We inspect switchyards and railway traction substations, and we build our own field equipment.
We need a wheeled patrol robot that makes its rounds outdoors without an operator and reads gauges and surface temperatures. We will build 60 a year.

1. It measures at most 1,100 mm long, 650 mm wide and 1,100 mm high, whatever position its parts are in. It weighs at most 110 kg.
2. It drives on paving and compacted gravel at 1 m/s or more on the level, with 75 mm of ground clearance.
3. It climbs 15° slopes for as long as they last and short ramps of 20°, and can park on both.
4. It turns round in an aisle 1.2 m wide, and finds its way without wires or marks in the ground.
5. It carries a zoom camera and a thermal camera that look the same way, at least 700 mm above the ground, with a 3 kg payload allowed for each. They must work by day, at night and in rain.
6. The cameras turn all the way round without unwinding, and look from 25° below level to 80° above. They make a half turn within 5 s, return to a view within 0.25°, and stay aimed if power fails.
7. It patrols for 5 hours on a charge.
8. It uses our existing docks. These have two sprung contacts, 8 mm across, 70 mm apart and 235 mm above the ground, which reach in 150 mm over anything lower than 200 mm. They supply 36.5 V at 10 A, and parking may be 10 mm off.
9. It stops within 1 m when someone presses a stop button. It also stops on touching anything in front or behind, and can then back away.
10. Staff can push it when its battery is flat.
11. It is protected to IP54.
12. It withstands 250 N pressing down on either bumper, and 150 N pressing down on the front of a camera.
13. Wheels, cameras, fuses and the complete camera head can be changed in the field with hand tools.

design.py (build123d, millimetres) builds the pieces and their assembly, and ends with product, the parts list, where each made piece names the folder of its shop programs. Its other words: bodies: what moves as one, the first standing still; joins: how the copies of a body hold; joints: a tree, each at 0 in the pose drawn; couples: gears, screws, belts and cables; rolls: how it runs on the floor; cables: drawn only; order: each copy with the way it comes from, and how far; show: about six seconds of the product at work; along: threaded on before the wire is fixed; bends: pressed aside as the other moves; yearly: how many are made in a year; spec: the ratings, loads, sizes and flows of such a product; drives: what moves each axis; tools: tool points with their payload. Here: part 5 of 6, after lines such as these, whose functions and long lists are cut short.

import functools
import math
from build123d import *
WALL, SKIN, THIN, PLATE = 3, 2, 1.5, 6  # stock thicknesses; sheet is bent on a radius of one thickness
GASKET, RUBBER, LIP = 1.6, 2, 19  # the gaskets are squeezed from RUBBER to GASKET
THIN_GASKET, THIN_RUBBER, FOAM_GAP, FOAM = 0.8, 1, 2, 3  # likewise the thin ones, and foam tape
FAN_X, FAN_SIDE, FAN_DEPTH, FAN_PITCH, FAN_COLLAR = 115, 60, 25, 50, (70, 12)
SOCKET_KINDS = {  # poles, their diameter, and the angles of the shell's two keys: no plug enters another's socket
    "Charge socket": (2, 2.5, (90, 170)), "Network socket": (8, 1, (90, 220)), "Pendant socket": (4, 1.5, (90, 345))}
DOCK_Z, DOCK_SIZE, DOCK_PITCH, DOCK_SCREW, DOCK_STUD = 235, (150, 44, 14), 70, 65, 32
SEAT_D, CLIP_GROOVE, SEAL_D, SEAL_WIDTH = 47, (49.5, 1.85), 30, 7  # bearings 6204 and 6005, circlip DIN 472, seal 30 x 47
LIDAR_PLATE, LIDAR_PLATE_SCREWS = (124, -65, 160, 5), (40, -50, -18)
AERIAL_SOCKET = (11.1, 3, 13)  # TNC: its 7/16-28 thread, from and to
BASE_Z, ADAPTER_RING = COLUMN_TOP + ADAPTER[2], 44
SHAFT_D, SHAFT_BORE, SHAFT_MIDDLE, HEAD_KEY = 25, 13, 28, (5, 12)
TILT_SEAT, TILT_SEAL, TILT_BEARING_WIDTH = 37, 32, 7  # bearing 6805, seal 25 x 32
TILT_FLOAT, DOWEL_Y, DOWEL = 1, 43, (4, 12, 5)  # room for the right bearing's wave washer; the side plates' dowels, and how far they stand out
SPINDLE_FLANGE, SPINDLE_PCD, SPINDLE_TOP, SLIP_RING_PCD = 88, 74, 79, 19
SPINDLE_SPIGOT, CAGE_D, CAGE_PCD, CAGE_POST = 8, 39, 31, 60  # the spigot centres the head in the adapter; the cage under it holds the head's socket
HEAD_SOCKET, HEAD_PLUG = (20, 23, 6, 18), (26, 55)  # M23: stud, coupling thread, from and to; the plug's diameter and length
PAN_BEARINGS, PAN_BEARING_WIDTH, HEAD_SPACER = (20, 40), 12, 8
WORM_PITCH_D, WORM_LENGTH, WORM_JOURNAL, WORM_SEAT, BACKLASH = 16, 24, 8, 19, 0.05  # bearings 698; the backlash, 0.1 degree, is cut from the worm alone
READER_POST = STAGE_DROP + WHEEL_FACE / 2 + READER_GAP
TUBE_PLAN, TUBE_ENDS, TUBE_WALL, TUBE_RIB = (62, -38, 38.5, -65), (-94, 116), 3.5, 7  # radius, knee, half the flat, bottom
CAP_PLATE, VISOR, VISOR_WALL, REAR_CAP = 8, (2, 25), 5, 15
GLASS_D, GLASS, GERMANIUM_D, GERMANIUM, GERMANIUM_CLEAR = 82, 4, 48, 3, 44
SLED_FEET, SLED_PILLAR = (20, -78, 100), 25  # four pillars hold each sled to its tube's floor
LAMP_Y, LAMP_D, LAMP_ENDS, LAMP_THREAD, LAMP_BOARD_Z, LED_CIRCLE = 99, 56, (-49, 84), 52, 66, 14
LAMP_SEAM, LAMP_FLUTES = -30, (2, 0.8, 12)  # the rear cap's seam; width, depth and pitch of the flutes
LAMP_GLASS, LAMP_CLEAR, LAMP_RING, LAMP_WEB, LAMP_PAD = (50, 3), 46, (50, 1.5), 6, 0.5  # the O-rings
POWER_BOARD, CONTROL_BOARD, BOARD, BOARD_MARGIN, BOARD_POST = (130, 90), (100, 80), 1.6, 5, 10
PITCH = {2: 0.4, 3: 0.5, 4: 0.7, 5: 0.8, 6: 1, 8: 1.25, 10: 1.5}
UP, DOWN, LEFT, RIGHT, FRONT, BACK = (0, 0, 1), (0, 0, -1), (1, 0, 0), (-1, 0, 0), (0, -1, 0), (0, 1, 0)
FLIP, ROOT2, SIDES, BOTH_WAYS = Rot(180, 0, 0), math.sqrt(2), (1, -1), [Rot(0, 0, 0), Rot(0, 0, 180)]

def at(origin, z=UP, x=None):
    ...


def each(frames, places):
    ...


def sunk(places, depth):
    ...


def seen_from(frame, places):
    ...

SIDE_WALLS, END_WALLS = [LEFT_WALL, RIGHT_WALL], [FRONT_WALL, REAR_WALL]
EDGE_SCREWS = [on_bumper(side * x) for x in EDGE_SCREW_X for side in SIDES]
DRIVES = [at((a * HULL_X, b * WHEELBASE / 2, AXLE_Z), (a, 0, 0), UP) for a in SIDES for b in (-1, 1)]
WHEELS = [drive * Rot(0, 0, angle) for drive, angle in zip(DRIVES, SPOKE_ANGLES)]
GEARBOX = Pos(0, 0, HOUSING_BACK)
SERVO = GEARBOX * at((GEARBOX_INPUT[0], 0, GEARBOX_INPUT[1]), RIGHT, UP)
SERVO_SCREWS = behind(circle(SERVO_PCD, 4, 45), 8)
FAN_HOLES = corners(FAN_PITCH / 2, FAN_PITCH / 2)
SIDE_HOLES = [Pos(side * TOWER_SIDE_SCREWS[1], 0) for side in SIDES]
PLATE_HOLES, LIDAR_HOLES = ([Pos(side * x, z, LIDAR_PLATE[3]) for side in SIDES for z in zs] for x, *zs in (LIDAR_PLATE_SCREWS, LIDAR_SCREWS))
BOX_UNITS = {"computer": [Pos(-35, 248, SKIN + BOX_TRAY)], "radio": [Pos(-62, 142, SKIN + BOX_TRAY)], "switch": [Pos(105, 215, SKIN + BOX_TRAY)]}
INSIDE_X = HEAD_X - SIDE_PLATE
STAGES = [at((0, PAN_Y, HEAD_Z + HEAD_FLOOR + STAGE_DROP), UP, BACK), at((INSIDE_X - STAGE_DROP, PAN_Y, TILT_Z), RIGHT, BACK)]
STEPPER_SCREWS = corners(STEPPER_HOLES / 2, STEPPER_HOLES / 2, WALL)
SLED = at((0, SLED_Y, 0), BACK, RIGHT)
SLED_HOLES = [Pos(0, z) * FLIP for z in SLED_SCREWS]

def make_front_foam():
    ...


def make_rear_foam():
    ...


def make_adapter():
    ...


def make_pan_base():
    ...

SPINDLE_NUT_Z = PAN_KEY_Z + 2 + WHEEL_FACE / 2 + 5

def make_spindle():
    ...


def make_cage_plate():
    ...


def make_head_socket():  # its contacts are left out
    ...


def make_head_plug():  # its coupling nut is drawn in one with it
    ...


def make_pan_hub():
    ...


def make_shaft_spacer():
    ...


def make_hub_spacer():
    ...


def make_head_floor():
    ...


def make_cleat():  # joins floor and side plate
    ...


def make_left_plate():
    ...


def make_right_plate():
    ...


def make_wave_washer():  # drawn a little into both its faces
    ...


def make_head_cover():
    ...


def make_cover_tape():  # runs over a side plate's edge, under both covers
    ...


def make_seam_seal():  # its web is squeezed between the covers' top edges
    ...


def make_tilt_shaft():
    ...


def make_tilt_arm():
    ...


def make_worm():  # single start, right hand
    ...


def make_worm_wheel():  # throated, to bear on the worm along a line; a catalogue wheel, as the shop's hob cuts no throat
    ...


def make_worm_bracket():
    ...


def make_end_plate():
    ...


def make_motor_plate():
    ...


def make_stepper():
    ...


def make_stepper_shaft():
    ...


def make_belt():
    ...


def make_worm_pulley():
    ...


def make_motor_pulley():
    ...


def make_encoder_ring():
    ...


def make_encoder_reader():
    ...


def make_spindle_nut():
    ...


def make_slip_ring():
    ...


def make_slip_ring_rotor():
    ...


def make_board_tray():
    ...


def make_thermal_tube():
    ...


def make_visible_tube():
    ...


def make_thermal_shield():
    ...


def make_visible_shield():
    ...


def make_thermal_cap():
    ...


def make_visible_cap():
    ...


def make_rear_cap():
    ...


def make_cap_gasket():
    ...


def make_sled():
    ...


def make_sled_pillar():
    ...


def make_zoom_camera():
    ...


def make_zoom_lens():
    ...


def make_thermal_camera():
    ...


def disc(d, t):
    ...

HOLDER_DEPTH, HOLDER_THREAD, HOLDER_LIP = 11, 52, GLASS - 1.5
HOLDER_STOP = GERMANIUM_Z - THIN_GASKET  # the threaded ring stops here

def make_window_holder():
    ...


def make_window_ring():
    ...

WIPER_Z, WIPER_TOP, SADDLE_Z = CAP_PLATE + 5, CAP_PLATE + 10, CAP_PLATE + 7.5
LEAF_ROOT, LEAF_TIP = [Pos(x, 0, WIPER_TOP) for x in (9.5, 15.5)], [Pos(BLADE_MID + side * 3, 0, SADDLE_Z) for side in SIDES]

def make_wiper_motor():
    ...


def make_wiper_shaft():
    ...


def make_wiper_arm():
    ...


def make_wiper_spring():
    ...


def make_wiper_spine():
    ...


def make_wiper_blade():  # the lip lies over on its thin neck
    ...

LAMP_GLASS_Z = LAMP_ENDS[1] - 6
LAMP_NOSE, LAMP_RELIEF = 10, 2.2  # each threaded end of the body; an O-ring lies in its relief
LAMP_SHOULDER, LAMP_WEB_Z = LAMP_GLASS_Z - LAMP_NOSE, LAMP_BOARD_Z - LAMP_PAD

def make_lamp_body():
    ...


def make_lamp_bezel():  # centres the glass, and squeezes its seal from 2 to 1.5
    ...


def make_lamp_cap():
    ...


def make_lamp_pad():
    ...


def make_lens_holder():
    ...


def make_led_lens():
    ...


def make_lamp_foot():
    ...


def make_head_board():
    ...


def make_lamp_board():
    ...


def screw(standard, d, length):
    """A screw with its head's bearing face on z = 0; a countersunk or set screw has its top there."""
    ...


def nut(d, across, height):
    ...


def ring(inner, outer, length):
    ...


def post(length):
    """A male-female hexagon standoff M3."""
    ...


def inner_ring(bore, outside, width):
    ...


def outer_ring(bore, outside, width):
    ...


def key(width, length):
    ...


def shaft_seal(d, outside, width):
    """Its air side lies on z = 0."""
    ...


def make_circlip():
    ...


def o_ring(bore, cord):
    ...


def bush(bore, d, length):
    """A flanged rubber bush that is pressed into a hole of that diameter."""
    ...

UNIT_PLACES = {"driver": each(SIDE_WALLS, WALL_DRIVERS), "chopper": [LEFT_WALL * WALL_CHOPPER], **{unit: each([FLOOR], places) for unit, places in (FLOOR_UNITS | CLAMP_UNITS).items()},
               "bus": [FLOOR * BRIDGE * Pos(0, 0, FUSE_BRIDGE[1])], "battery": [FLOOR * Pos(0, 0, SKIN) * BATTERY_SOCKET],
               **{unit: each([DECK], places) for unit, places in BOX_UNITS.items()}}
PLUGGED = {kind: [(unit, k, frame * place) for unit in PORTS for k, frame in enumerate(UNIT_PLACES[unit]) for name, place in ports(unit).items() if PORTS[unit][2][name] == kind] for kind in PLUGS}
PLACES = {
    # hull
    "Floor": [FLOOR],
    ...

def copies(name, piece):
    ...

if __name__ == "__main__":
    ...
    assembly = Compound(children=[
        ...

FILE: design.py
        *copies("Front foam", make_front_foam()),  # Front foam
        *copies("Rear foam", make_rear_foam()),  # Rear foam
        *copies("Lid screw", screw("ISO4762", 4, 8)),  # Lid screw
        *copies("Adapter", make_adapter()),  # Adapter
        *copies("Adapter O-ring", o_ring(ADAPTER_RING, 2)),  # Adapter O-ring
        *copies("Adapter bolt", screw("ISO4762", 8, 16)),  # Adapter bolt
        *copies("Pan base", make_pan_base()),  # Pan base
        *copies("Base bolt", screw("ISO4762", 8, 20)),  # Base bolt
        *copies("Spindle", make_spindle()),  # Spindle
        *copies("Spindle screw", screw("ISO10642", 5, 16)),  # Spindle screw
        *copies("Pan hub", make_pan_hub()),  # Pan hub
        *copies("Pan hub screw", screw("ISO10642", 4, 12)),  # Pan hub screw
        *copies("Pan bearing outer", outer_ring(SHAFT_D, SEAT_D, PAN_BEARING_WIDTH)),  # Pan bearing outer
        *copies("Pan bearing inner", inner_ring(SHAFT_D, SEAT_D, PAN_BEARING_WIDTH)),  # Pan bearing inner
        *copies("Hub spacer", make_hub_spacer()),  # Hub spacer
        *copies("Shaft spacer", make_shaft_spacer()),  # Shaft spacer
        *copies("Pan circlip", make_circlip()),  # Pan circlip
        *copies("Pan seal", shaft_seal(SEAL_D, SEAT_D, SEAL_WIDTH)),  # Pan seal
        *copies("Spindle nut", make_spindle_nut()),  # Spindle nut
        *copies("Slip ring", make_slip_ring()),  # Slip ring
        *copies("Slip ring rotor", make_slip_ring_rotor()),  # Slip ring rotor
        *copies("Slip ring screw", screw("ISO4762", 2, 6)),  # Slip ring screw
        *copies("Cage post", post(CAGE_POST)),  # Cage post
        *copies("Cage plate", make_cage_plate()),  # Cage plate
        *copies("Cage screw", screw("ISO4762", 3, 8)),  # Cage screw
        *copies("Head socket", make_head_socket()),  # Head socket
        *copies("Head socket nut", nut(HEAD_SOCKET[0], 24, 3)),  # Head socket nut
        *copies("Head plug", make_head_plug()),  # Head plug
        *copies("Head floor", make_head_floor()),  # Head floor
        *copies("Plate dowel", disc(*DOWEL[:2])),  # Plate dowel
        *copies("Cleat", make_cleat()),  # Cleat
        *copies("Cleat foot screw", screw("ISO7380", 4, 20)),  # Cleat foot screw
        *copies("Left plate", make_left_plate()),  # Left plate
        *copies("Right plate", make_right_plate()),  # Right plate
        *copies("Side plate screw", screw("ISO4762", 4, 16)),  # Side plate screw
        *copies("Cover tape", make_cover_tape()),  # Cover tape
        *copies("Seam seal", make_seam_seal()),  # Seam seal
        *copies("Floor cord", disc(4, 2 * INSIDE_X)),  # Floor cord
        *copies("Head cover", make_head_cover()),  # Head cover
        *copies("Head cover screw", screw("ISO7380", 3, 8)),  # Head cover screw
        *copies("Board tray", make_board_tray()),  # Board tray
        *copies("Board tray screw", screw("ISO7380", 4, 10)),  # Board tray screw
        *copies("Tray standoff", ring(3, 4.2, 8)),  # Tray standoff
        *copies("Head board", make_head_board()),  # Head board
        *copies("Head board screw", screw("ISO4762", 3, 6)),  # Head board screw
        *copies("Worm wheel", make_worm_wheel()),  # Worm wheel
        *copies("Head key", key(*HEAD_KEY)),  # Head key
        *copies("Worm", make_worm()),  # Worm
        *copies("Worm bracket", make_worm_bracket()),  # Worm bracket
        *copies("Stage screw", screw("ISO4762", 5, 16)),  # Stage screw
        *copies("Worm bearing outer", outer_ring(WORM_JOURNAL, WORM_SEAT, 6)),  # Worm bearing outer
        *copies("Worm bearing inner", inner_ring(WORM_JOURNAL, WORM_SEAT, 6)),  # Worm bearing inner
        *copies("Motor plate", make_motor_plate()),  # Motor plate
        *copies("End plate", make_end_plate()),  # End plate
        *copies("Ear screw", screw("ISO7380", 3, 10)),  # Ear screw
        *copies("Stepper", make_stepper()),  # Stepper
        *copies("Stepper shaft", make_stepper_shaft()),  # Stepper shaft
        *copies("Stepper screw", screw("ISO7380", 3, 6)),  # Stepper screw
        *copies("Worm pulley", make_worm_pulley()),  # Worm pulley
        *copies("Motor pulley", make_motor_pulley()),  # Motor pulley
        *copies("Worm pulley screw", screw("ISO4026", 4, 5)),  # Worm pulley screw
        *copies("Motor pulley screw", screw("ISO4026", 3, 5)),  # Motor pulley screw
        *copies("Belt", make_belt()),  # Belt
        *copies("Encoder ring", make_encoder_ring()),  # Encoder ring
        *copies("Encoder reader", make_encoder_reader()),  # Encoder reader
        *copies("Reader post", post(READER_POST)),  # Reader post
        *copies("Reader screw", screw("ISO7380", 3, 10)),  # Reader screw
        *copies("Tilt shaft", make_tilt_shaft()),  # Tilt shaft
        *copies("Tilt bearing outer", outer_ring(SHAFT_D, TILT_SEAT, TILT_BEARING_WIDTH)),  # Tilt bearing outer
        *copies("Tilt bearing inner", inner_ring(SHAFT_D, TILT_SEAT, TILT_BEARING_WIDTH)),  # Tilt bearing inner
        *copies("Wave washer", make_wave_washer()),  # Wave washer
        *copies("Tilt seal", shaft_seal(SHAFT_D, TILT_SEAL, 4)),  # Tilt seal
        *copies("Tilt arm", make_tilt_arm()),  # Tilt arm
        *copies("Stop pin", disc(4, 12)),  # Stop pin
        *copies("Arm screw", screw("ISO4762", 4, 20)),  # Arm screw
        *copies("Pinch screw", screw("ISO4762", 5, 30)),  # Pinch screw
        *copies("Shaft end seal", ring(SHAFT_BORE + 1, SHAFT_D - 2, RUBBER)),  # Shaft end seal
        *copies("Thermal tube", make_thermal_tube()),  # Thermal tube
        *copies("Visible tube", make_visible_tube()),  # Visible tube
        *copies("Camera bush", bush(10.2, 12, TUBE_RIB)),  # Camera bush
        *copies("Thermal shield", make_thermal_shield()),  # Thermal shield
        *copies("Visible shield", make_visible_shield()),  # Visible shield
        *copies("Shield screw", screw("ISO7380", 4, 8)),  # Shield screw
        *copies("Thermal cap", make_thermal_cap()),  # Thermal cap
        *copies("Visible cap", make_visible_cap()),  # Visible cap
        *copies("Rear cap", make_rear_cap()),  # Rear cap
        *copies("Cap gasket", make_cap_gasket()),  # Cap gasket
        *copies("Cap screw", screw("ISO7380", 4, 16)),  # Cap screw
        *copies("Sled", make_sled()),  # Sled
        *copies("Sled screw", screw("ISO7380", 4, 8)),  # Sled screw
        *copies("Sled pillar", make_sled_pillar()),  # Sled pillar
        *copies("Pillar screw", screw("ISO7380", 4, 8)),  # Pillar screw
        *copies("Tube floor screw", screw("ISO10642", 4, 16)),  # Tube floor screw
        *copies("Thermal camera", make_thermal_camera()),  # Thermal camera
        *copies("Zoom camera", make_zoom_camera()),  # Zoom camera
        *copies("Zoom lens", make_zoom_lens()),  # Zoom lens
        *copies("Window glass", disc(GLASS_D, GLASS)),  # Window glass
        *copies("Window holder", make_window_holder()),  # Window holder
        *copies("Germanium window", disc(GERMANIUM_D, GERMANIUM)),  # Germanium window
        *copies("Window cushion", ring(GERMANIUM_CLEAR, GERMANIUM_D, 1)),  # Window cushion
        *copies("Window ring", make_window_ring()),  # Window ring
        *copies("Wiper motor", make_wiper_motor()),  # Wiper motor
        *copies("Wiper shaft", make_wiper_shaft()),  # Wiper shaft
        *copies("Wiper seal", ring(8, 11, THIN_RUBBER)),  # Wiper seal
        *copies("Wiper nut", nut(8, 11, 2.5)),  # Wiper nut
        *copies("Wiper arm", make_wiper_arm()),  # Wiper arm
        *copies("Wiper spring", make_wiper_spring()),  # Wiper spring
        *copies("Wiper spine", make_wiper_spine()),  # Wiper spine
        *copies("Wiper blade", make_wiper_blade()),  # Wiper blade
        *copies("Leaf screw", screw("ISO4762", 2, 5)),  # Leaf screw
        *copies("Blade screw", screw("ISO4762", 2, 3)),  # Blade screw
        *copies("Wiper screw", screw("ISO4026", 3, 4)),  # Wiper screw
        *copies("Lamp foot", make_lamp_foot()),  # Lamp foot
        *copies("Lamp foot screw", screw("ISO7380", 4, 12)),  # Lamp foot screw
        *copies("Lamp bush", bush(4, 7, 26)),  # Lamp bush
        *copies("Lamp body", make_lamp_body()),  # Lamp body
        *copies("Lamp screw", screw("ISO7380", 4, 10)),  # Lamp screw
        *copies("Lamp pad", make_lamp_pad()),  # Lamp pad
        *copies("Lamp board", make_lamp_board()),  # Lamp board
        *copies("Lamp board screw", screw("ISO4762", 2, 6)),  # Lamp board screw
        *copies("Lens holder", make_lens_holder()),  # Lens holder
        *copies("LED lens", make_led_lens()),  # LED lens
        *copies("Lens cushion", ring(40, 44, RUBBER)),  # Lens cushion
        *copies("Lamp glass", disc(*LAMP_GLASS)),  # Lamp glass
        *copies("Lamp seal", ring(LAMP_CLEAR, LAMP_GLASS[0], RUBBER)),  # Lamp seal
        *copies("Lamp bezel", make_lamp_bezel()),  # Lamp bezel
        *copies("Lamp O-ring", o_ring(*LAMP_RING)),  # Lamp O-ring
        *copies("Lamp cap", make_lamp_cap()),  # Lamp cap
    ])


# ================================================================ product
SHEET_ALLOY, PLATE_ALLOY = "aluminium 5052-H32", "aluminium 6061-T6"
BLACK, BLUE, WHITE = "#0c0d12 paint", "#2f82e8 paint", "#e2e6df paint"


def made(material, finish, threads=None):
    return {"material": material, "finish": finish, **({"threads": threads} if threads else {})}


def bought(name, finish, grams, material=PLATE_ALLOY, threads=None):
    return {"bought": name, "grams": grams, **made(material, finish, threads)}


def foam(size, grams):
    return bought(f"self-adhesive closed-cell EPDM foam tape {size}", "black rubber", grams, "foam")


def flat_seal(size):
    return bought(f"flat rubber seal {size}", "black rubber", 0.4, "rubber EPDM")


def thread(male, d, start, end, pitch=None):
    return [{"male": male, "d": d, "pitch": pitch or PITCH[d], "from": [0, 0, start], "to": [0, 0, end]}]


def point(place, x=0, y=0, z=0):
    return [round(v, 3) for v in (place * Pos(x, y, z)).position]


def way(place, x=0, y=0, z=1):
    return [round(v, 5) for v in (place * Pos(x, y, z)).position - place.position]


def tapped(places, d, depth):
    return [{"male": False, "d": d, "pitch": PITCH[d], "from": point(p), "to": point(p, z=-depth)} for p in places]


def post_threads(length):
    return thread(True, 3, -6, 0) + thread(False, 3, length - 7, length)


GEARBOX_NAME = "right-angle planetary gearbox 60, 40:1, 40 N m, hollow keyed output 16"
MOTOR_NAME = "brushless servo motor 60, 32 V 200 W, 3000 rpm, 0.64 N m, with 24 V 7 W spring brake of 1.3 N m and 2500-line encoder"
STEPPER_NAME = "hybrid stepper motor 42 x 48 with NEMA 17 flange, 2 A a phase, 0.55 N m"
WIPER_NAME = "sealed wiper gear motor 16 mm, 24 V 1 W, 20 rpm, 0.25 N m, with end switches and locating peg"
BLADE_NAME = "camera wiper blade 59 long, necked rubber lip in a steel spine"
LIDAR_NAME = "outdoor laser scanner 190 degrees, 80 m, 24 V 22 W, with switched field outputs"
STOP_NAME = "emergency stop button 22 mm, 42 mm head, twist release, 2 NC"
BEACON_NAME = "dome signal lamp 22 mm, 46 mm lens, LED, 24 V 1 W"
WHIP_NAME, TNC_PITCH = "whip antenna 2.4 and 5.8 GHz, TNC plug", 25.4 / 28
SLIP_RING_NAME = "capsule slip ring 12.5 mm, 18 ways of 2 A, with Ethernet pairs"
ZOOM_NAME = "network zoom camera block 1080p, 30x, 12 V 5 W"
LENS_NAME = "six-fold LED lens array 45 mm, 15 degrees, with two locating pegs"
EDGE_NAME = "pressure-sensitive safety edge 25 x 40 with its rail, normally closed, 560 long, switches in 3 mm, 14 mm of overtravel"
CIRCLIP = {**bought("bore circlip DIN 472 47 x 1.75, groove 49.5 x 1.85", "blackened spring steel", 6.5, "spring steel"), "flexible": True}
LIP_SEAL = bought("rotary shaft seal 30 x 47 x 7, type A, nbr", "black rubber", 15, "rubber NBR")
FAN = bought("axial fan 60 x 60 x 25, 24 V 2 W, 38 m3/h, with M4 inserts", "black plastic", 60, "PBT-GF30", tapped(FAN_HOLES, 4, FAN_DEPTH))
PANEL_THREAD = thread(True, 22, -13, 0, 1.5)
MODULE_THREADS = tapped(sunk(each([SLED], SLED_HOLES), SKIN), 4, 7)

PIECES = {
    # hull
    "Floor": made(PLATE_ALLOY, BLACK),
    "Drive plate": made(PLATE_ALLOY, BLACK),
    "Left wall": made(SHEET_ALLOY, BLACK),
    "Right wall": made(SHEET_ALLOY, BLACK),
    "Front wall": made(SHEET_ALLOY, BLACK),
    "Rear wall": made(SHEET_ALLOY, BLACK),
    "Side rail": made("aluminium 6063-T6", BLACK),
    "End rail": made("aluminium 6063-T6", BLACK),
    "Drain plug": bought("breather drain plug M10, IP66", "black plastic", 2, "PA6", thread(True, 10, -PLATE, 0)),
    "Lip nut": {"bought": "CLINCH M5"},
    "Bumper nut": {"bought": "CLINCH M6"},
    "Cover nut": {"bought": "CLINCH M4"},
    "Hatch nut": {"bought": "CLINCH M4"},
    "Left guard": made(SHEET_ALLOY, BLACK),
    "Right guard": made(SHEET_ALLOY, BLACK),
    "Guard screw": {"bought": "ISO7380 M5x12", "finish": "blackened steel", "material": "stainless steel 304"},
    "Bumper plate": made(SHEET_ALLOY, BLACK),
    "Bumper bracket": made(SHEET_ALLOY, BLACK),
    "Bumper gusset": made(SHEET_ALLOY, BLACK),
    "Bumper wing": made(SHEET_ALLOY, BLACK),
    "Bracket nut": {"bought": "CLINCH M5"},

    "Bracket screw": {"bought": "ISO7380 M5x10", "finish": "stainless steel", "material": "stainless steel 304"},
    "Edge rail": bought(EDGE_NAME, BLACK, 190, "aluminium 6063-T6", tapped(EDGE_SCREWS, 3, 4)),
    "Safety edge": bought(EDGE_NAME, "black rubber", 210, "rubber EPDM"),
    "Edge screw": {"bought": "ISO7380 M3x6", "finish": "stainless steel", "material": "stainless steel 304"},
    "Bumper screw": {"bought": "ISO4762 M6x12", "finish": "blackened steel", "material": "stainless steel 304"},
    "Breaker gasket": made("rubber EPDM", "black rubber"),
    "Breaker cover": made("PA12", "black plastic"),
    "Breaker cover screw": {"bought": "ISO7380 M4x35", "finish": "stainless steel", "material": "stainless steel 304"},
    "Sonar seal": flat_seal("24 x 18 x 1"),
    "Sonar": bought("ultrasonic distance sensor M18, 24 V 0.5 W, 3 m", "black plastic", 35, "PBT-GF30", thread(True, 18, -13, 0, 1)),
    "Sonar nut": bought("hex lock nut M18x1", "black plastic", 2, "PA6", thread(False, 18, 0, 4, 1)),
    "Type plate": made(SHEET_ALLOY, BLACK),
    "Type plate screw": {"bought": "ISO7380 M3x6", "finish": "blackened steel", "material": "stainless steel 304"},
    "Socket gasket": flat_seal("30 x 30 x 1 for a panel socket, size 20"),
    "Charge socket": bought("sealed square-flange panel socket, size 20, keying A, two poles, 60 V 25 A", "blackened steel", 28, "zinc"),
    "Network socket": bought("sealed square-flange panel socket, size 20, keying B, eight poles for Ethernet", "blackened steel", 28, "zinc"),
    "Pendant socket": bought("sealed square-flange panel socket, size 20, keying C, four poles, 60 V 5 A", "blackened steel", 28, "zinc"),
    "Socket cap": bought("dust cap for panel socket, size 20", "black rubber", 6, "rubber EPDM"),
    "Socket screw": {"bought": "ISO7380 M3x8", "finish": "stainless steel", "material": "stainless steel 304"},
    "Hatch gasket": made("rubber EPDM", "black rubber"),
    "Service hatch": made(SHEET_ALLOY, BLACK),
    "Hatch screw": {"bought": "ISO7380 M4x10", "finish": "blackened steel", "material": "stainless steel 304"},
    "Dock block nut": {"bought": "CLINCH M5"},
    "Dock gasket": made("rubber EPDM", "black rubber"),
    "Dock O-ring": {"bought": "ORING 8x2", "material": "rubber EPDM"},
    "Dock block": made("acetal (POM)", "black plastic"),
    "Dock contact": made("brass C360", "nickel", thread(True, 8, -DOCK_STUD, -12)),
    "Dock washer": bought("large washer ISO7093 M8, 24 x 2", "zinc steel", 6, "mild steel S235"),
    "Dock contact nut": {"bought": "ISO4032 M8"},
    "Dock lug nut": {"bought": "ISO4035 M8"},
    "Dock block screw": {"bought": "ISO4762 M5x20", "finish": "stainless steel", "material": "stainless steel 304"},
    # wheel drives
    "Bearing housing": made(PLATE_ALLOY, "black anodised aluminium"),
    "Housing O-ring": {"bought": "ORING 55x2", "material": "rubber NBR"},
    "Housing screw": {"bought": "ISO4762 M8x25", "finish": "blackened steel", "material": "stainless steel 304"},
    "Wheel bearing outer": {"bought": "BEARING 6204"},
    "Wheel bearing inner": {"bought": "BEARING 6204"},
    "Housing spacer": made(PLATE_ALLOY, "aluminium"),
    "Axle spacer": made("free-cutting steel 11SMnPb30", "steel"),
    "Wheel circlip": CIRCLIP,
    "Wheel seal": LIP_SEAL,
    "Axle": made("steel C45", "phosphated steel"),
    "Stub key": bought("parallel key DIN6885 A 5 x 5 x 20, steel C45", "steel", 4, "steel C45"),
    "Hub key": bought("parallel key DIN6885 A 6 x 6 x 20, steel C45", "steel", 5, "steel C45"),
    "Gearbox": bought(GEARBOX_NAME, "aluminium", 1120, "aluminium 6061-T6", tapped(seen_from(GEARBOX, each([SERVO], sunk(SERVO_SCREWS, 8))), 5, 10)),
    "Gearbox output": bought(GEARBOX_NAME, "steel", 480, "alloy steel 42CrMo4"),
    "Gearbox input": bought(GEARBOX_NAME, "steel", 80, "alloy steel 42CrMo4"),
    "Gearbox screw": {"bought": "ISO4762 M5x16", "finish": "stainless steel", "material": "stainless steel 304"},
    "Wheel motor": bought(MOTOR_NAME, "black paint", 980, "aluminium 6061-T6"),
    "Wheel motor shaft": bought(MOTOR_NAME, "steel", 46, "steel C45"),
    "Wheel motor key": bought(MOTOR_NAME, "steel", 4, "steel C45"),
    "Wheel brake": bought(MOTOR_NAME, "dark grey paint", 380, "steel C45"),
    "Wheel encoder": bought(MOTOR_NAME, "red plastic", 70, "PA6-GF30"),
    "Wheel motor screw": {"bought": "ISO4762 M5x16", "finish": "stainless steel", "material": "stainless steel 304"},
    "Hub": made("steel C45", "zinc steel"),
    "Axle washer": bought("heavy washer DIN6340 M8, 23 x 4", "blackened steel", 11, "steel C45"),
    "Axle lock washer": bought("wedge-lock washer pair DIN25201 M8, 13.5 x 2.5", "zinc steel", 1.5, "steel C45"),
    "Axle screw": {"bought": "ISO4762 M8x20", "finish": "stainless steel", "material": "stainless steel 304"},
    "Rim": {**made("aluminium A356", "aluminium"), "inside": BLACK},
    "Valve": bought("snap-in tyre valve for an 8.3 mm hole", "black rubber", 8, "rubber EPDM"),
    "Tyre": bought("tubeless pneumatic tyre 12 1/2 x 2 1/2, 310 x 62, 60 kg", "black rubber", 1150, "rubber"),
    "Wheel ring": made("mild steel S235", BLACK),
    "Wheel screw": {"bought": "ISO7380 M6x20", "finish": "blackened steel", "material": "stainless steel 304"},
    "Cap O-ring": {"bought": "ORING 31x2", "material": "rubber EPDM"},
    "Hub cap": made(PLATE_ALLOY, "aluminium"),
    # electrics in the hull
    "Servo driver": bought("servo driver 20-60 V, 10 A, 20 A peak, CAN, with inputs for enable, ramp and each direction's limits, and brake, ready and encoder outputs", "black paint", 320),
    "Driver screw": {"bought": "ISO4762 M4x8", "finish": "stainless steel", "material": "stainless steel 304"},
    "Converter 24 V": bought("DC/DC converter 18-40 V to 24 V 15 A", "aluminium", 560),
    "Converter 12 V": bought("DC/DC converter 18-40 V to 12 V 10 A", "aluminium", 480),
    "Contactor": bought("two-pole DC contactor unit 100 A, coil 24 V 2 W, with precharge and a tap on its line side", "black plastic", 400, "PA6-GF30 V0"),
    "Bus block": bought("covered two-pole split-bus fuse block 100 A, four ways of 20 A, one of 15 A and one of 10 A", "grey plastic", 290, "PA6-GF30 V0"),
    "Safety relay": bought("configurable two-channel safety relay 24 V 5 W, twelve inputs, speed and direction monitor for four encoders, instant and delayed outputs of 6 A, CAN status",
                           "yellow plastic", 420, "PA6-GF30 V0"),
    "Charge switch": bought("ideal-diode charge switch 48 V 15 A, two inputs, current-limited", "aluminium", 170),
    "Brake chopper": bought("shunt regulator for a DC bus, conducts from 39 V, 100 W resistor, 800 W peak, with thermostat contact and thermal fuse", "aluminium", 260),
    "Chopper screw": {"bought": "ISO4762 M4x8", "finish": "stainless steel", "material": "stainless steel 304"},
    "Brake buffer": bought("DC UPS module 24 V 2 A, 15 Wh, charging at 8 W, with its own protected cells and thermistor", "grey plastic", 300, "PC-ABS V0"),
    "Brake block": bought("eleven-way plug-in diode terminal block 24 V 5 A, with decoupling and freewheel diodes", "grey plastic", 110, "PA6-GF30 V0"),
    "Fuse bridge": made(SHEET_ALLOY, "aluminium"),
    "Bridge screw": {"bought": "ISO4762 M4x8", "finish": "stainless steel", "material": "stainless steel 304"},
    "Bus block screw": {"bought": "ISO4762 M3x6", "finish": "stainless steel", "material": "stainless steel 304"},
    "Floor screw": {"bought": "ISO4762 M4x8", "finish": "stainless steel", "material": "stainless steel 304"},
    "Board post": bought("brass board pillar M3, 10 long, stud and tapped end", "brass", 2, "brass C360", post_threads(BOARD_POST)),
    "Power board": made("FR4", "green plastic"),
    "Control board": made("FR4", "green plastic"),
    "Board screw": {"bought": "ISO4762 M3x6", "finish": "stainless steel", "material": "stainless steel 304"},
    "Battery tray": made(SHEET_ALLOY, "aluminium"),
    "Battery": bought("LiFePO4 battery pack 32 V 40 Ah, 40 A, 80 A peak, with protection, thermistor and RS485", "#1f3f77 plastic", 13000, "ABS V0"),
    "Battery clamp": made(SHEET_ALLOY, "aluminium"),
    "Battery foam": foam("30 x 3, 130 long", 2),
    "Clamp screw": {"bought": "ISO4762 M6x12", "finish": "stainless steel", "material": "stainless steel 304"},
    "Breaker": bought("DC circuit breaker and isolator switch 50 A 48 V", "black plastic", 130, "PA6-GF30 V0"),
    "Inertial unit": bought("inertial measuring unit 5 V 0.5 W, with a gyro-compensated inclination switch", "orange paint", 60),
    "Clamp unit screw": {"bought": "ISO4762 M3x6", "finish": "stainless steel", "material": "stainless steel 304"},
    "Battery plug": bought("XT90 cable plug, two poles, 90 A peak, for 6 mm2", "yellow plastic", 8, "PA6"),
    "Supply plug": bought("XT60 cable plug, two poles, 30 A, for 2.5 mm2", "yellow plastic", 4, "PA6"),
    "Motor plug": bought("MR60 cable plug, three poles, 30 A", "orange plastic", 5, "PA6"),
    "Interlock plug": bought("Micro-Fit 3.0 latching cable plug, twelve ways", "black plastic", 2.5, "PA6"),
    "Encoder plug": bought("Micro-Fit 3.0 latching cable plug, ten ways", "black plastic", 2, "PA6"),
    "Hull plug": bought("Micro-Fit 3.0 latching cable plug, six ways", "black plastic", 1.5, "PA6"),
    "Feed plug": bought("Micro-Fit 3.0 latching cable plug, four ways of 5 A", "black plastic", 1, "PA6"),
    "Coil plug": bought("Micro-Fit 3.0 latching cable plug, two ways of 5 A", "black plastic", 0.5, "PA6"),
    "Network plug": bought("RJ45 cable plug with boot", "grey plastic", 3, "PC"),
    "Box plug": bought("screw terminal cable plug 3.81, two ways of 8 A", "green plastic", 2, "PA6"),
    "Aerial plug": bought("MMCX straight cable plug for RG316", "brass", 0.5, "brass C360"),
    "Gland seal": flat_seal("18 x 12 x 1"),
    "Edge gland": bought("flanged nylon cable gland M12x1.5 for 3 to 6.5 mm, IP68", "black plastic", 5, "PA6", thread(True, 12, -8, 0, 1.5)),
    "Gland nut": bought("hex lock nut M12x1.5", "black plastic", 1, "PA6", thread(False, 12, 0, 4, 1.5)),
    # deck
    "Side gasket": made("rubber EPDM", "black rubber"),
    "End gasket": made("rubber EPDM", "black rubber"),
    "Deck seal": foam("8 x 7, 2130 long, its corners bonded to a closed frame", 18),
    "Deck": made(SHEET_ALLOY, BLUE),
    "Deck screw": {"bought": "ISO4762 M5x12", "finish": "stainless steel", "material": "stainless steel 304"},
    "Box nut": {"bought": "CLINCH M4"},
    "Fan collar": made("aluminium 6063-T6", BLUE),
    "Fan": FAN,
    "Fan screw": {"bought": "ISO7380 M4x12", "finish": "stainless steel", "material": "stainless steel 304"},
    "Filter": bought("open-cell fan filter mat 67 x 67 x 10", "black rubber", 1.5, "foam"),
    "Deck sleeve": bought("rubber cable sleeve for a 40 hole, bore 37, 28 long", "black rubber", 8, "rubber EPDM"),
    "Hood spacer": bought("aluminium round spacer M5 x 8, plain, outside 10", "aluminium", 1),
    "Vent hood": made(SHEET_ALLOY, BLUE),
    "Hood baffle": made("foam", "black rubber"),
    "Hood screw": {"bought": "ISO4762 M5x20", "finish": "stainless steel", "material": "stainless steel 304"},
    "Button seal": flat_seal("28 x 22 x 1"),
    "Stop button": bought(STOP_NAME, "black plastic", 42, "PA6", PANEL_THREAD),
    "Stop button head": bought(STOP_NAME, "red plastic", 14, "PA6"),
    "Start button": bought("sealed stainless reset button 22 mm, 1 NO, 24 V 5 A", "stainless steel", 35, "stainless steel 304", PANEL_THREAD),
    "Key switch": bought("sealed off-on key switch 22 mm, 1 NO, 24 V 5 A", "blackened steel", 55, "zinc", PANEL_THREAD),
    "Release switch": bought("sealed key switch 22 mm, two changeover contacts, 24 V 5 A", "blackened steel", 60, "zinc", PANEL_THREAD),
    "Button nut": bought("hex lock nut M22x1.5", "grey plastic", 3, "PA6", thread(False, 22, 0, 4, 1.5)),
    # tower and lidar
    "Tower channel": made(SHEET_ALLOY, BLUE),
    "Tower shell": made(SHEET_ALLOY, BLACK),
    "Tower foot": made(PLATE_ALLOY, BLACK),
    "Tower gasket": made("rubber EPDM", "black rubber"),
    "Tower washer": {"bought": "ISO7089 M6"},
    "Tower top": made(SHEET_ALLOY, BLACK),
    "Tower bolt": {"bought": "ISO4762 M6x16", "finish": "stainless steel", "material": "stainless steel 304"},
    "Panel nut": {"bought": "CLINCH M4"},
    "Lidar plate nut": {"bought": "CLINCH M6"},
    "Audio module": bought("network audio module 12 V 2 W", "grey paint", 90, threads=tapped(sunk(SIDE_HOLES, SKIN), 4, 8)),
    "Surge protector": bought("network and 24 V surge protector", "grey paint", 90, threads=tapped(sunk(SIDE_HOLES, SKIN), 4, 8)),
    "Tower side screw": {"bought": "ISO7380 M4x8", "finish": "stainless steel", "material": "stainless steel 304"},
    "Panel gasket": made("rubber EPDM", "black rubber"),
    "Tower panel": made(SHEET_ALLOY, BLACK),
    "Panel screw": {"bought": "ISO7380 M4x8", "finish": "stainless steel", "material": "stainless steel 304"},
    "Beacon": bought(BEACON_NAME, "black plastic", 35, "PC", PANEL_THREAD),
    "Beacon lens": bought(BEACON_NAME, "#f4848c plastic", 15, "PC"),
    "Microphone seal": flat_seal("55 x 12 x 1 with three holes, for a dome microphone"),
    "Microphone": bought("outdoor dome microphone 12 V 0.3 W", "aluminium", 55),
    "Microphone screw": {"bought": "ISO7380 M3x8", "finish": "stainless steel", "material": "stainless steel 304"},
    "Lidar foam": foam("6 x 3, 170 long", 0.5),
    "Lidar plate": made(PLATE_ALLOY, BLACK),
    "Lidar plate screw": {"bought": "ISO7380 M6x12", "finish": "stainless steel", "material": "stainless steel 304"},
    "Lidar back": bought(LIDAR_NAME, BLACK, 1100, "aluminium A380", tapped(sunk(each([at((0, 0, 0), BACK, RIGHT)], LIDAR_HOLES), LIDAR_PLATE[3]), 6, 9)),
    "Lidar body": bought(LIDAR_NAME, "#dcdcd2 paint", 1700, "aluminium A380"),
    "Lidar hood": bought(LIDAR_NAME, "black plastic", 500, "PC"),
    "Lidar window": bought(LIDAR_NAME, "#15161f plastic", 400, "PC"),
    "Lidar display": bought(LIDAR_NAME, "#3b3d42 plastic", 2, "PC"),
    # column and rear box
    "Column channel": made(SHEET_ALLOY, BLUE),
    "Column half": made(SHEET_ALLOY, BLUE),
    "Column foot": made(PLATE_ALLOY, BLUE),
    "Column gasket": made("rubber EPDM", "black rubber"),
    "Column washer": {"bought": "ISO7089 M8"},
    "Column flange": made(PLATE_ALLOY, BLUE),
    "Column bolt": {"bought": "ISO4762 M8x20", "finish": "stainless steel", "material": "stainless steel 304"},
    "Box side": made(SHEET_ALLOY, BLUE),
    "Box front": made(SHEET_ALLOY, BLUE),
    "Box rear": made(SHEET_ALLOY, BLUE),
    "Lid nut": {"bought": "CLINCH M4"},
    "Mast bracket nut": {"bought": "CLINCH M4"},
    "Box fan": FAN,
    "Weep filter": bought("self-adhesive open-cell filter mat 24 x 12 x 3", "black rubber", 0.03, "foam"),
    "Cowl gasket": made("rubber EPDM", "black rubber"),
    "Box filter": bought("open-cell fan filter mat 62 round x 5", "black rubber", 0.5, "foam"),
    "Box cowl": made("PA12", "black plastic"),
    "Cowl screw": {"bought": "ISO7380 M4x35", "finish": "stainless steel", "material": "stainless steel 304"},
    "Box tray": made(SHEET_ALLOY, "aluminium"),
    "Box screw": {"bought": "ISO4762 M4x12", "finish": "stainless steel", "material": "stainless steel 304"},
    "Computer": bought("fanless industrial computer 12 V 35 W, with two fused 12 V outlets", "dark grey paint", 1700),
    "Radio": bought("wireless bridge, three MMCX antenna ports, 12 V 8 W", "grey paint", 350),
    "Network switch": bought("seven-port Ethernet switch 12 V 3 W, with passive PoE", "black paint", 250),
    "Tray screw": {"bought": "ISO7380 M4x8", "finish": "stainless steel", "material": "stainless steel 304"},
    "Left whip block": made(PLATE_ALLOY, BLACK),
    "Right whip block": made(PLATE_ALLOY, BLACK),
    "Whip block screw": {"bought": "ISO4762 M4x10", "finish": "stainless steel", "material": "stainless steel 304"},
    "Aerial socket": bought("sealed TNC bulkhead socket, M10 stud, with RG316 lead", "nickel", 20, "brass C360", thread(True, 10, -10, 0) + thread(True, *AERIAL_SOCKET, TNC_PITCH)),
    "Whip base": bought(WHIP_NAME, "nickel", 35, "brass C360", thread(False, *AERIAL_SOCKET, TNC_PITCH)),
    "Whip": bought(WHIP_NAME, "black plastic", 20, "stainless steel 304"),
    "Mast bracket": made(SHEET_ALLOY, BLACK),
    "Mast bracket screw": {"bought": "ISO7380 M4x8", "finish": "stainless steel", "material": "stainless steel 304"},
    "Mast antenna": bought("rod antenna 433 MHz, TNC plug", "black plastic", 45, "brass C360", thread(False, *AERIAL_SOCKET, TNC_PITCH)),
    "Mast nut": {"bought": "ISO4035 M10"},
    "Mast gland": bought("flanged nylon cable gland M12x1.5 with a reducing seal for 2 to 5 mm, IP68", "black plastic", 5, "PA6", thread(True, 12, -8, 0, 1.5)),
    "Aerial bush": bought("rubber cable bush for a 5.5 hole, sealing on a 2.5 cable", "black rubber", 0.1, "rubber EPDM"),
    "Lid gasket": made("rubber EPDM", "black rubber"),
    "Box lid": made(SHEET_ALLOY, BLUE),
    "Front foam": foam("6 x 3, 316 long", 1),
    "Rear foam": foam("6 x 3, 345 long", 1),
    "Lid screw": {"bought": "ISO4762 M4x8", "finish": "stainless steel", "material": "stainless steel 304"},
    # pan axis
    "Adapter": made(PLATE_ALLOY, WHITE),
    "Adapter O-ring": {"bought": "ORING 44x2", "material": "rubber EPDM"},
    "Adapter bolt": {"bought": "ISO4762 M8x16", "finish": "stainless steel", "material": "stainless steel 304"},
    "Pan base": made(PLATE_ALLOY, WHITE),
    "Base bolt": {"bought": "ISO4762 M8x20", "finish": "stainless steel", "material": "stainless steel 304"},
    "Spindle": made("steel C45", "zinc steel", thread(True, SHAFT_D, SPINDLE_NUT_Z - 1, SPINDLE_TOP, 1.5)),
    "Spindle screw": {"bought": "ISO10642 M5x16", "finish": "stainless steel", "material": "stainless steel 304"},
    "Pan hub": made(PLATE_ALLOY, "black anodised aluminium"),
    "Pan hub screw": {"bought": "ISO10642 M4x12", "finish": "stainless steel", "material": "stainless steel 304"},
    "Pan bearing outer": {"bought": "BEARING 6005"},
    "Pan bearing inner": {"bought": "BEARING 6005"},
    "Hub spacer": made(PLATE_ALLOY, "aluminium"),
    "Shaft spacer": made("free-cutting steel 11SMnPb30", "steel"),
    "Pan circlip": CIRCLIP,
    "Pan seal": LIP_SEAL,
    "Spindle nut": bought("bearing lock nut KM5, M25x1.5", "zinc steel", 25, "steel C45", thread(False, SHAFT_D, 0, 7, 1.5)),
    "Slip ring": bought(SLIP_RING_NAME, "black plastic", 14, "PBT-GF30"),
    "Slip ring rotor": bought(SLIP_RING_NAME, "grey plastic", 4, "PBT-GF30"),
    "Slip ring screw": {"bought": "ISO4762 M2x6", "finish": "stainless steel", "material": "stainless steel 304"},
    "Cage post": bought("brass board pillar M3, 60 long, stud and tapped end", "brass", 13, "brass C360", post_threads(CAGE_POST)),
    "Cage plate": made(SHEET_ALLOY, "aluminium"),
    "Cage screw": {"bought": "ISO4762 M3x8", "finish": "stainless steel", "material": "stainless steel 304"},
    "Head socket": bought("M23 hybrid panel socket, four screened pairs and twelve poles of 8 A, stud M20x1.5", "nickel", 40, "brass C360",
                          thread(True, HEAD_SOCKET[0], -8, 0, 1.5) + thread(True, *HEAD_SOCKET[1:], 1)),
    "Head socket nut": bought("hex lock nut M20x1.5", "nickel", 4, "brass C360", thread(False, HEAD_SOCKET[0], 0, 3, 1.5)),
    "Head plug": bought("M23 hybrid cable plug with cable clamp, four screened pairs and twelve poles of 8 A", "nickel", 85, "brass C360", thread(False, HEAD_SOCKET[1], HEAD_SOCKET[2] + 2, HEAD_SOCKET[3], 1)),
    "Head floor": made(PLATE_ALLOY, WHITE),
    "Plate dowel": {"bought": "ISO2338 4x12"},
    "Cleat": made(PLATE_ALLOY, "aluminium"),
    "Cleat foot screw": {"bought": "ISO7380 M4x20", "finish": "stainless steel", "material": "stainless steel 304"},
    "Left plate": made(PLATE_ALLOY, WHITE),
    "Right plate": made(PLATE_ALLOY, WHITE),
    "Side plate screw": {"bought": "ISO4762 M4x16", "finish": "stainless steel", "material": "stainless steel 304"},
    "Cover tape": bought("self-adhesive EPDM sealing tape 12 x 1, 385 long", "#c8cbc5 rubber", 5, "rubber EPDM"),
    "Seam seal": bought("EPDM T-profile seal 8 x 3.5, 160 long", "#c8cbc5 rubber", 3, "rubber EPDM"),
    "Floor cord": bought("EPDM round cord 4, 136 long", "black rubber", 2, "rubber EPDM"),
    "Head cover": made(SHEET_ALLOY, WHITE),
    "Head cover screw": {"bought": "ISO7380 M3x8", "finish": "stainless steel", "material": "stainless steel 304"},
    "Board tray": made(SHEET_ALLOY, "aluminium"),
    "Board tray screw": {"bought": "ISO7380 M4x10", "finish": "stainless steel", "material": "stainless steel 304"},
    "Tray standoff": {"bought": "STANDOFF M3x8"},
    "Head board": made("FR4", "green plastic"),
    "Head board screw": {"bought": "ISO4762 M3x6", "finish": "stainless steel", "material": "stainless steel 304"},
    # worm stages: the first copies pan, the second tilt
    "Worm wheel": bought("throated bronze worm wheel, module 1, 60 teeth, right hand, centres 38, bore 25 with keyway", "bronze", 220, "phosphor bronze"),
    "Head key": bought("parallel key DIN6885 A 5 x 5 x 12, steel C45", "steel", 2, "steel C45"),
    "Worm": made("alloy steel 42CrMo4", "steel"),
    "Worm bracket": made(PLATE_ALLOY, "aluminium"),
    "Stage screw": {"bought": "ISO4762 M5x16", "finish": "stainless steel", "material": "stainless steel 304"},
    "Worm bearing outer": {"bought": "BEARING 698"},
    "Worm bearing inner": {"bought": "BEARING 698"},
    "Motor plate": made(SHEET_ALLOY, "aluminium"),
    "End plate": made(SHEET_ALLOY, "aluminium"),
    "Ear screw": {"bought": "ISO7380 M3x10", "finish": "stainless steel", "material": "stainless steel 304"},
    "Stepper": bought(STEPPER_NAME, "black paint", 366, "electrical steel M400-50A", tapped(sunk(STEPPER_SCREWS, WALL), 3, 4.5)),
    "Stepper shaft": bought(STEPPER_NAME, "steel", 4, "stainless steel 303"),
    "Stepper screw": {"bought": "ISO7380 M3x6", "finish": "stainless steel", "material": "stainless steel 304"},
    "Worm pulley": bought("timing pulley GT2, 40 teeth, 6 mm belt, bore 8", "aluminium", 15, threads=tapped([at((9, 0, 3.5), LEFT)], 4, 5)),
    "Motor pulley": bought("timing pulley GT2, 20 teeth, 6 mm belt, bore 5", "aluminium", 6, threads=tapped([at((8, 0, 3.5), LEFT)], 3, 5.5)),
    "Worm pulley screw": {"bought": "ISO4026 M4x5", "finish": "stainless steel", "material": "stainless steel 304"},
    "Motor pulley screw": {"bought": "ISO4026 M3x5", "finish": "stainless steel", "material": "stainless steel 304"},
    "Belt": {**bought("timing belt round-tooth 2 mm, 6 wide, endless, 150 long, 75 teeth", "black rubber", 1.2, "rubber"), "flexible": True},
    "Encoder ring": bought("magnetic ring 41 x 25 for an absolute encoder, 18 bit", "blackened steel", 30, "mild steel S235"),
    "Encoder reader": bought("absolute magnetic encoder reader, 18 bit, SSI, 5 V 0.5 W", "black plastic", 10, "PBT-GF30"),
    "Reader post": bought("brass board pillar M3, 23 long, stud and tapped end", "brass", 5, "brass C360", post_threads(READER_POST)),
    "Reader screw": {"bought": "ISO7380 M3x10", "finish": "stainless steel", "material": "stainless steel 304"},
    # tilt axis and cameras
    "Tilt shaft": made("stainless steel 303", "stainless steel"),
    "Tilt bearing outer": {"bought": "BEARING 6805"},
    "Tilt bearing inner": {"bought": "BEARING 6805"},
    "Wave washer": {**bought("bearing preload wave washer for a 37 bore, 2.5 free, 150 N at 1", "blackened spring steel", 0.7, "spring steel"), "flexible": True},
    "Tilt seal": bought("rotary shaft seal 25 x 32 x 4, nbr", "black rubber", 2, "rubber NBR"),
    "Tilt arm": made(PLATE_ALLOY, WHITE),
    "Stop pin": {"bought": "ISO2338 4x12"},
    "Arm screw": {"bought": "ISO4762 M4x20", "finish": "stainless steel", "material": "stainless steel 304"},
    "Pinch screw": {"bought": "ISO4762 M5x30", "finish": "stainless steel", "material": "stainless steel 304"},
    "Shaft end seal": bought("self-adhesive flat rubber seal 23 x 14 x 2", "black rubber", 0.6, "rubber EPDM"),
    "Thermal tube": made("aluminium 6063-T6", WHITE),
    "Visible tube": made("aluminium 6063-T6", WHITE),
    "Camera bush": bought("rubber cable bush for a 12 hole, bore 10", "black rubber", 0.3, "rubber EPDM"),
    "Thermal shield": made(SHEET_ALLOY, WHITE),
    "Visible shield": made(SHEET_ALLOY, WHITE),
    "Shield screw": {"bought": "ISO7380 M4x8", "finish": "stainless steel", "material": "stainless steel 304"},
    "Thermal cap": made(PLATE_ALLOY, WHITE),
    "Visible cap": made(PLATE_ALLOY, WHITE),
    "Rear cap": made(PLATE_ALLOY, WHITE),
    "Cap gasket": made("rubber EPDM", "grey rubber"),
    "Cap screw": {"bought": "ISO7380 M4x16", "finish": "stainless steel", "material": "stainless steel 304"},
    "Sled": made(SHEET_ALLOY, "aluminium"),
    "Sled screw": {"bought": "ISO7380 M4x8", "finish": "stainless steel", "material": "stainless steel 304"},
    "Sled pillar": bought("brass hexagon pillar M4, 25 long, tapped through", "brass", 6, "brass C360", thread(False, 4, -SLED_PILLAR, 0)),
    "Pillar screw": {"bought": "ISO7380 M4x8", "finish": "stainless steel", "material": "stainless steel 304"},
    "Tube floor screw": {"bought": "ISO10642 M4x16", "finish": "stainless steel", "material": "stainless steel 304"},
    "Thermal camera": bought("thermal camera 640 x 480, 25 mm lens, Ethernet, 12 V 4 W", "black paint", 420, threads=MODULE_THREADS),
    "Zoom camera": bought(ZOOM_NAME, "black paint", 330, threads=MODULE_THREADS),
    "Zoom lens": bought(ZOOM_NAME, "#3a3540 plastic", 20, "glass"),
    "Window glass": bought("toughened optical window 82 x 4", "clear", 53, "glass"),
    "Window holder": made(PLATE_ALLOY, WHITE, thread(False, HOLDER_THREAD, -HOLDER_DEPTH, HOLDER_STOP - 2, 1)),
    "Germanium window": bought("coated germanium window 48 x 3", "#8f8448 paint", 29, "glass"),
    "Window cushion": bought("flat silicone seal 48 x 44 x 1", "grey rubber", 0.3, "silicone"),
    "Window ring": made(PLATE_ALLOY, "black anodised aluminium", thread(True, HOLDER_THREAD, 0, 6, 1)),
    "Wiper motor": bought(WIPER_NAME, "steel", 40, "steel C45", thread(True, 8, CAP_PLATE - 2, WIPER_Z - 0.5, 0.75)),
    "Wiper shaft": bought(WIPER_NAME, "stainless steel", 2, "stainless steel 303"),
    "Wiper seal": flat_seal("11 x 8 x 1"),
    "Wiper nut": bought("hex lock nut M8x0.75", "stainless steel", 1, "stainless steel 304", thread(False, 8, 0, 2.5, 0.75)),
    "Wiper arm": made(PLATE_ALLOY, "black anodised aluminium"),
    "Wiper spring": {**made("stainless spring steel 301", "blackened steel"), "flexible": True},
    "Wiper spine": bought(BLADE_NAME, "blackened steel", 4, "stainless steel 304", tapped(LEAF_TIP, 2, 3.5)),
    "Wiper blade": bought(BLADE_NAME, "black rubber", 0.5, "rubber EPDM"),
    "Leaf screw": {"bought": "ISO4762 M2x5", "finish": "blackened steel", "material": "stainless steel 304"},
    "Blade screw": {"bought": "ISO4762 M2x3", "finish": "blackened steel", "material": "stainless steel 304"},
    "Wiper screw": {"bought": "ISO4026 M3x4", "finish": "blackened steel", "material": "stainless steel 304"},
    "Lamp foot": made(PLATE_ALLOY, WHITE),
    "Lamp foot screw": {"bought": "ISO7380 M4x12", "finish": "stainless steel", "material": "stainless steel 304"},
    "Lamp bush": bought("slit rubber cable bush for a 7 hole, bore 4, 26 long", "black rubber", 0.7, "rubber EPDM"),
    "Lamp body": made(PLATE_ALLOY, WHITE, thread(True, LAMP_THREAD, LAMP_SHOULDER + LAMP_RELIEF, LAMP_GLASS_Z, 1) + thread(True, LAMP_THREAD, LAMP_SEAM - LAMP_NOSE, LAMP_SEAM - LAMP_RELIEF, 1)),
    "Lamp screw": {"bought": "ISO7380 M4x10", "finish": "stainless steel", "material": "stainless steel 304"},
    "Lamp pad": bought("insulating thermal pad 44.6 x 0.5, 3 W/mK", "grey rubber", 2, "silicone"),
    "Lamp board": made("FR4", "black plastic"),
    "Lamp board screw": {"bought": "ISO4762 M2x6", "finish": "stainless steel", "material": "stainless steel 304"},
    "Lens holder": bought(LENS_NAME, "black plastic", 8, "PC"),
    "LED lens": bought(LENS_NAME, "chrome", 1, "acrylic"),
    "Lens cushion": bought("silicone foam ring 44 x 40 x 2", "grey rubber", 0.15, "foam"),
    "Lamp glass": bought("toughened glass disc 50 x 3", "clear", 15, "glass"),
    "Lamp seal": bought("flat silicone seal 50 x 46 x 2", "grey rubber", 0.7, "silicone"),
    "Lamp bezel": made(PLATE_ALLOY, WHITE, thread(False, LAMP_THREAD, LAMP_SHOULDER + LAMP_RELIEF + 0.5, LAMP_GLASS_Z - 0.4, 1)),
    "Lamp O-ring": {"bought": "ORING 50x1.5", "material": "rubber EPDM"},
    "Lamp cap": made(PLATE_ALLOY, WHITE, thread(False, LAMP_THREAD, LAMP_SEAM - LAMP_NOSE + 0.4, LAMP_SEAM - LAMP_RELIEF - 0.5, 1)),
}
for name, piece in PIECES.items():
    if "bought" not in piece:
        piece["folder"] = name.lower().replace(" ", "_")


def of(*names, k=0, sets=1):
    """The copies of these pieces; where they come in several like sets, those of set k."""
    return [f"{name}-{i + 1}" for name in names for n in [len(PLACES[name]) // sets] for i in range(k * n, (k + 1) * n)]


def place_of(copy):
    name, _, number = copy.rpartition("-")
    return PLACES[name][int(number) - 1]


def put(copies, toward=UP, travel=300):
    return [{"put": copies, "from": list(toward), "travel": travel}]


def lead(copies, *moves):
    return [{"put": copies, "path": [list(move) for move in moves]}]


def fit(copies, travel=40, sign=1):
    """Copies that go in along their own axes: one step for each direction."""
    ways = {}
    for copy in copies:
        ways.setdefault(tuple(way(place_of(copy), z=sign)), []).append(copy)
    return [step for toward, some in ways.items() for step in put(some, toward, travel)]


def stretch(copies, how="opened"):
    return [{"put": copies, "in_place": how}]


def group(name, first, *steps):
    return [{"group": name, "steps": [{"put": first}, *[step for some in steps for step in some]]}]


def drive_steps(k):
    one = lambda *names: of(*names, k=k, sets=4)
    out, back = way(DRIVES[k]), way(DRIVES[k], z=-1)
    bearings = list(zip(one("Wheel bearing outer"), one("Wheel bearing inner")))
    return [
        *group(f"drive {k + 1}", one("Bearing housing"), stretch(one("Housing O-ring")), put(list(bearings[0]), out, 70), put(one("Axle"), back, 110),
               put(one("Housing spacer", "Axle spacer"), out, 70), put(list(bearings[1]), out, 60), stretch(one("Wheel circlip")),
               lead(one("Hub key"), way(WHEELS[k], 4, 0, 0), way(WHEELS[k], z=40)), put(one("Wheel seal"), out, 40), lead(one("Stub key"), way(WHEELS[k], 4, 0, 0), way(WHEELS[k], z=-40)),
               put(one("Gearbox", "Gearbox output", "Gearbox input"), back, 50), fit(one("Gearbox screw"), 120)),
        *lead([f"@drive {k + 1}"], way(DRIVES[k], z=-72), (0, 0, 300)), *fit(one("Housing screw"), 70)]


def wheel_steps(k):
    one = lambda *names: of(*names, k=k, sets=4)
    out = way(DRIVES[k])
    return [*put(one("Hub"), out, 60), *fit(one("Axle washer")), *fit(one("Axle lock washer")), *fit(one("Axle screw")), *stretch(one("Cap O-ring")),
            *group(f"wheel {k + 1}", one("Rim"), fit(one("Valve"), 25, -1), stretch(one("Tyre"))),
            *put([f"@wheel {k + 1}"], out, 90), *fit(one("Wheel ring")), *fit(one("Wheel screw")), *fit(one("Hub cap"))]


def bumper_steps(k):
    one = lambda *names: of(*names, k=k, sets=2)
    out = way(END_WALLS[k])
    return [*group(f"bumper {k + 1}", one("Bumper plate"), put(one("Bumper bracket"), DOWN, 40), fit(one("Bracket nut"), 70), fit(one("Bracket screw")),
                   put(one("Bumper gusset", "Bumper wing"), DOWN, 70), put(one("Edge rail", "Safety edge"), out, 60), fit(one("Edge screw"))),
            *put([f"@bumper {k + 1}"], out, 60), *lead(one("Bumper screw"), way(END_WALLS[k], z=140))]


def stage_steps(k):
    one = lambda *names: of(*names, k=k, sets=2)
    bearings = list(zip(one("Worm bearing outer"), one("Worm bearing inner")))
    return [*group(f"worm stage {k + 1}", one("Worm bracket"), put(list(bearings[1]), FRONT, 20), put(one("Worm"), BACK, 70), put(list(bearings[0]), BACK, 40),
                   put(one("End plate"), FRONT, 20), put(one("Motor plate"), BACK, 40), fit(one("Ear screw"))),
            *lead([f"@worm stage {k + 1}"], way(STAGES[k], 0, 0.9, 0), way(STAGES[k], 0, 14, 30), way(STAGES[k], 0, 100, 0)), *fit(one("Stage screw"), 110),
            *put(one("Stepper", "Stepper shaft"), FRONT, 90), *fit(one("Stepper screw")), *put(one("Worm pulley", "Motor pulley"), BACK, 40),
            *fit(one("Worm pulley screw"), 12), *fit(one("Motor pulley screw"), 12), *stretch(one("Belt"), "wound")]


def camera_steps(k):
    one = lambda *names: of(*names, k=k, sets=2)
    kind, side = ("Thermal", "Visible")[k], (SIDES[k], 0, 0)
    if k:
        inside = of("Zoom camera", "Zoom lens")
        front = group("visible front", of("Visible cap"), put(of("Window glass"), FRONT, 40), put(of("Wiper motor", "Wiper shaft"), BACK, 40), fit(of("Wiper seal")), fit(of("Wiper nut")),
                      group("wiper arm", of("Wiper arm"), fit(of("Wiper spring")), fit(of("Leaf screw")), put(of("Wiper spine", "Wiper blade"), BACK, 10), fit(of("Blade screw"))),
                      put(["@wiper arm"], FRONT, 40), fit(of("Wiper screw"), 60))
        lamp = [*group("lamp", of("Lamp body"), put(of("Lamp foot"), DOWN, 30), fit(of("Lamp screw")), stretch(of("Lamp O-ring")), fit(of("Lamp pad")), fit(of("Lamp board")), fit(of("Lamp board screw")),
                       put(of("Lens holder", "LED lens"), FRONT, 40), put(of("Lens cushion"), FRONT, 20), put(of("Lamp glass"), FRONT, 20), put(of("Lamp seal"), FRONT, 20), put(of("Lamp bezel"), FRONT, 30)),
                *put(["@lamp"], UP, 40), *fit(of("Lamp foot screw"), 80), *lead(of("Lamp bush"), (0, 0, -30), (0, -140, 0)), *put(of("Lamp cap"), BACK, 30)]
    else:
        inside, lamp = of("Thermal camera"), []
        front = group("thermal front", of("Thermal cap"), put(of("Window holder"), FRONT, 50), put(["Window cushion-1"], BACK, 30), put(of("Germanium window"), BACK, 30),
                      put(["Window cushion-2"], BACK, 30), put(of("Window ring"), BACK, 30))
    return [*group(f"camera {k + 1}", of(f"{kind} tube"), put(of(f"{kind} shield"), UP, 80), fit(one("Shield screw")), lamp,
                   lead(one("Camera bush"), (30 * SIDES[k], 0, 0), (0, -140, 0)), put(one("Tilt arm"), (-SIDES[k], 0, 0), 30), fit(one("Arm screw")), fit(one("Stop pin"), 20, -1), fit(one("Shaft end seal"), 25, -1),
                   group(f"sled {k + 1}", one("Sled"), put(one("Sled pillar"), DOWN, 20), fit(one("Pillar screw")), put(inside, UP, 30), fit(one("Sled screw"))),
                   put([f"@sled {k + 1}"], FRONT, 240), fit(one("Tube floor screw")), fit(one("Cap gasket"), 30),
                   front, put([f"@{kind.lower()} front"], FRONT, 70), fit(one("Rear cap")), fit(one("Cap screw"), 60)),
            *put([f"@camera {k + 1}"], side, 40), *fit(one("Pinch screw"), 100)]


PLUG_COPIES = [(plug, unit, k) for kind, some in PLUGGED.items() for plug, (unit, k, _) in zip(of(kind), some)]
# Clinch nuts go into each sheet before it is welded, tyres are levered on, and belts are slipped on with the stepper slackened;
# the order shows the nuts after the seams, and tyres, belts and tapes as put in place
# Every screw, and the spindle's nut, is set in sealing threadlocker; the flanges of bearing housings and pan hub, and the head's side plates, in flange sealant. The worms are greased.
# The cameras' leads and the slip ring's rotor leads end in plugs under 10 mm across, taken end on: they are threaded through bush, shaft and spindle one after another.
# All of the head's leads are plugged into the front of the head board once it is screwed in, before the covers go on. Each worm is set to its backlash by the play of its bracket's screws.
# The column's harness is laid with the deck, and its plug left hanging out of the column's top; the plug is screwed on to the head's socket just before the pan base is lowered.
# Service: all fuses and both boards through the rear hatch; the breaker behind its cover; computer and radio under the box's lid, with the three aerials unscrewed by hand;
# a wheel by its five screws; belts, encoders and head board under the head's covers; each camera on its sled; the whole head, and with it the slip ring, by the four base bolts and one plug;
# battery and wheel drives with the deck lifted off in one piece.
ORDER = [
    {"put": of("Floor")}, *put(of("Drive plate")), *fit(of("Left wall")), *fit(of("Right wall")), *fit(of("Front wall")), *fit(of("Rear wall")),
    *[step for copy in of("Lip nut") for step in lead([copy], way(place_of(copy), z=2), way(place_of(copy) * FLIP, 0, -30, 0))],
    *fit(of("Bumper nut", "Cover nut", "Hatch nut"), 10), *put(of("Side rail"), UP, 30), *put(of("End rail"), UP, 30), *fit(of("Drain plug"), 20),
    *[step for k in range(4) for step in drive_steps(k)],
    *[step for k in range(4) for step in put(of("Wheel motor", "Wheel motor shaft", "Wheel motor key", "Wheel brake", "Wheel encoder", k=k, sets=4))], *fit(of("Wheel motor screw"), 200),
    *[step for copy in of("Servo driver") for step in lead([copy], way(place_of(copy), z=8), (0, 0, 300))], *fit(of("Driver screw")),
    *lead(of("Brake chopper"), way(UNIT_PLACES["chopper"][0], z=8), (0, 0, 150)), *fit(of("Chopper screw")),
    *put(of("Converter 24 V", "Converter 12 V", "Safety relay", "Brake buffer", "Charge switch", "Brake block", "Contactor")), *fit(of("Floor screw"), 300),
    *fit(of("Board post"), 300), *put(of("Power board", "Control board")), *fit(of("Board screw"), 300),
    *put(of("Fuse bridge")), *fit(of("Bridge screw"), 300), *put(of("Bus block")), *fit(of("Bus block screw"), 200),
    *put(of("Battery tray")), *put(of("Battery")),
    *[step for k, unit in enumerate(("Breaker", "Inertial unit")) for step in
      group(f"clamp {k + 1}", of("Battery clamp", k=k, sets=2), fit(of("Battery foam", k=k, sets=2)), fit(of(unit)), fit(of("Clamp unit screw", k=k, sets=2), 60)) + put([f"@clamp {k + 1}"])],
    *fit(of("Clamp screw"), 300), *fit([plug for plug, unit, _ in PLUG_COPIES if unit not in BOX_UNITS], 18), *fit(of("Gland seal")[:2] + of("Sonar seal", "Socket gasket")), *fit(of("Edge gland")), *fit(of("Gland nut")[:2], 12),
    *fit(of("Sonar"), 50), *fit(of("Sonar nut")), *fit(of("Type plate")), *fit(of("Type plate screw")), *fit(of(*SOCKET_KINDS)), *fit(of("Socket screw")), *fit(of("Socket cap")),
    *group("hatch", of("Service hatch"), fit(of("Dock block nut"), 10), fit(of("Dock gasket")),
           group("dock", of("Dock block"), fit(of("Dock O-ring")), fit(of("Dock contact")), fit(of("Dock washer")), fit(of("Dock contact nut")), fit(of("Dock lug nut"))), put(["@dock"], BACK, 40), fit(of("Dock block screw")),
           fit(["Button seal-5"]), fit(of("Release switch"), 50), fit(["Button nut-5"], 50)),
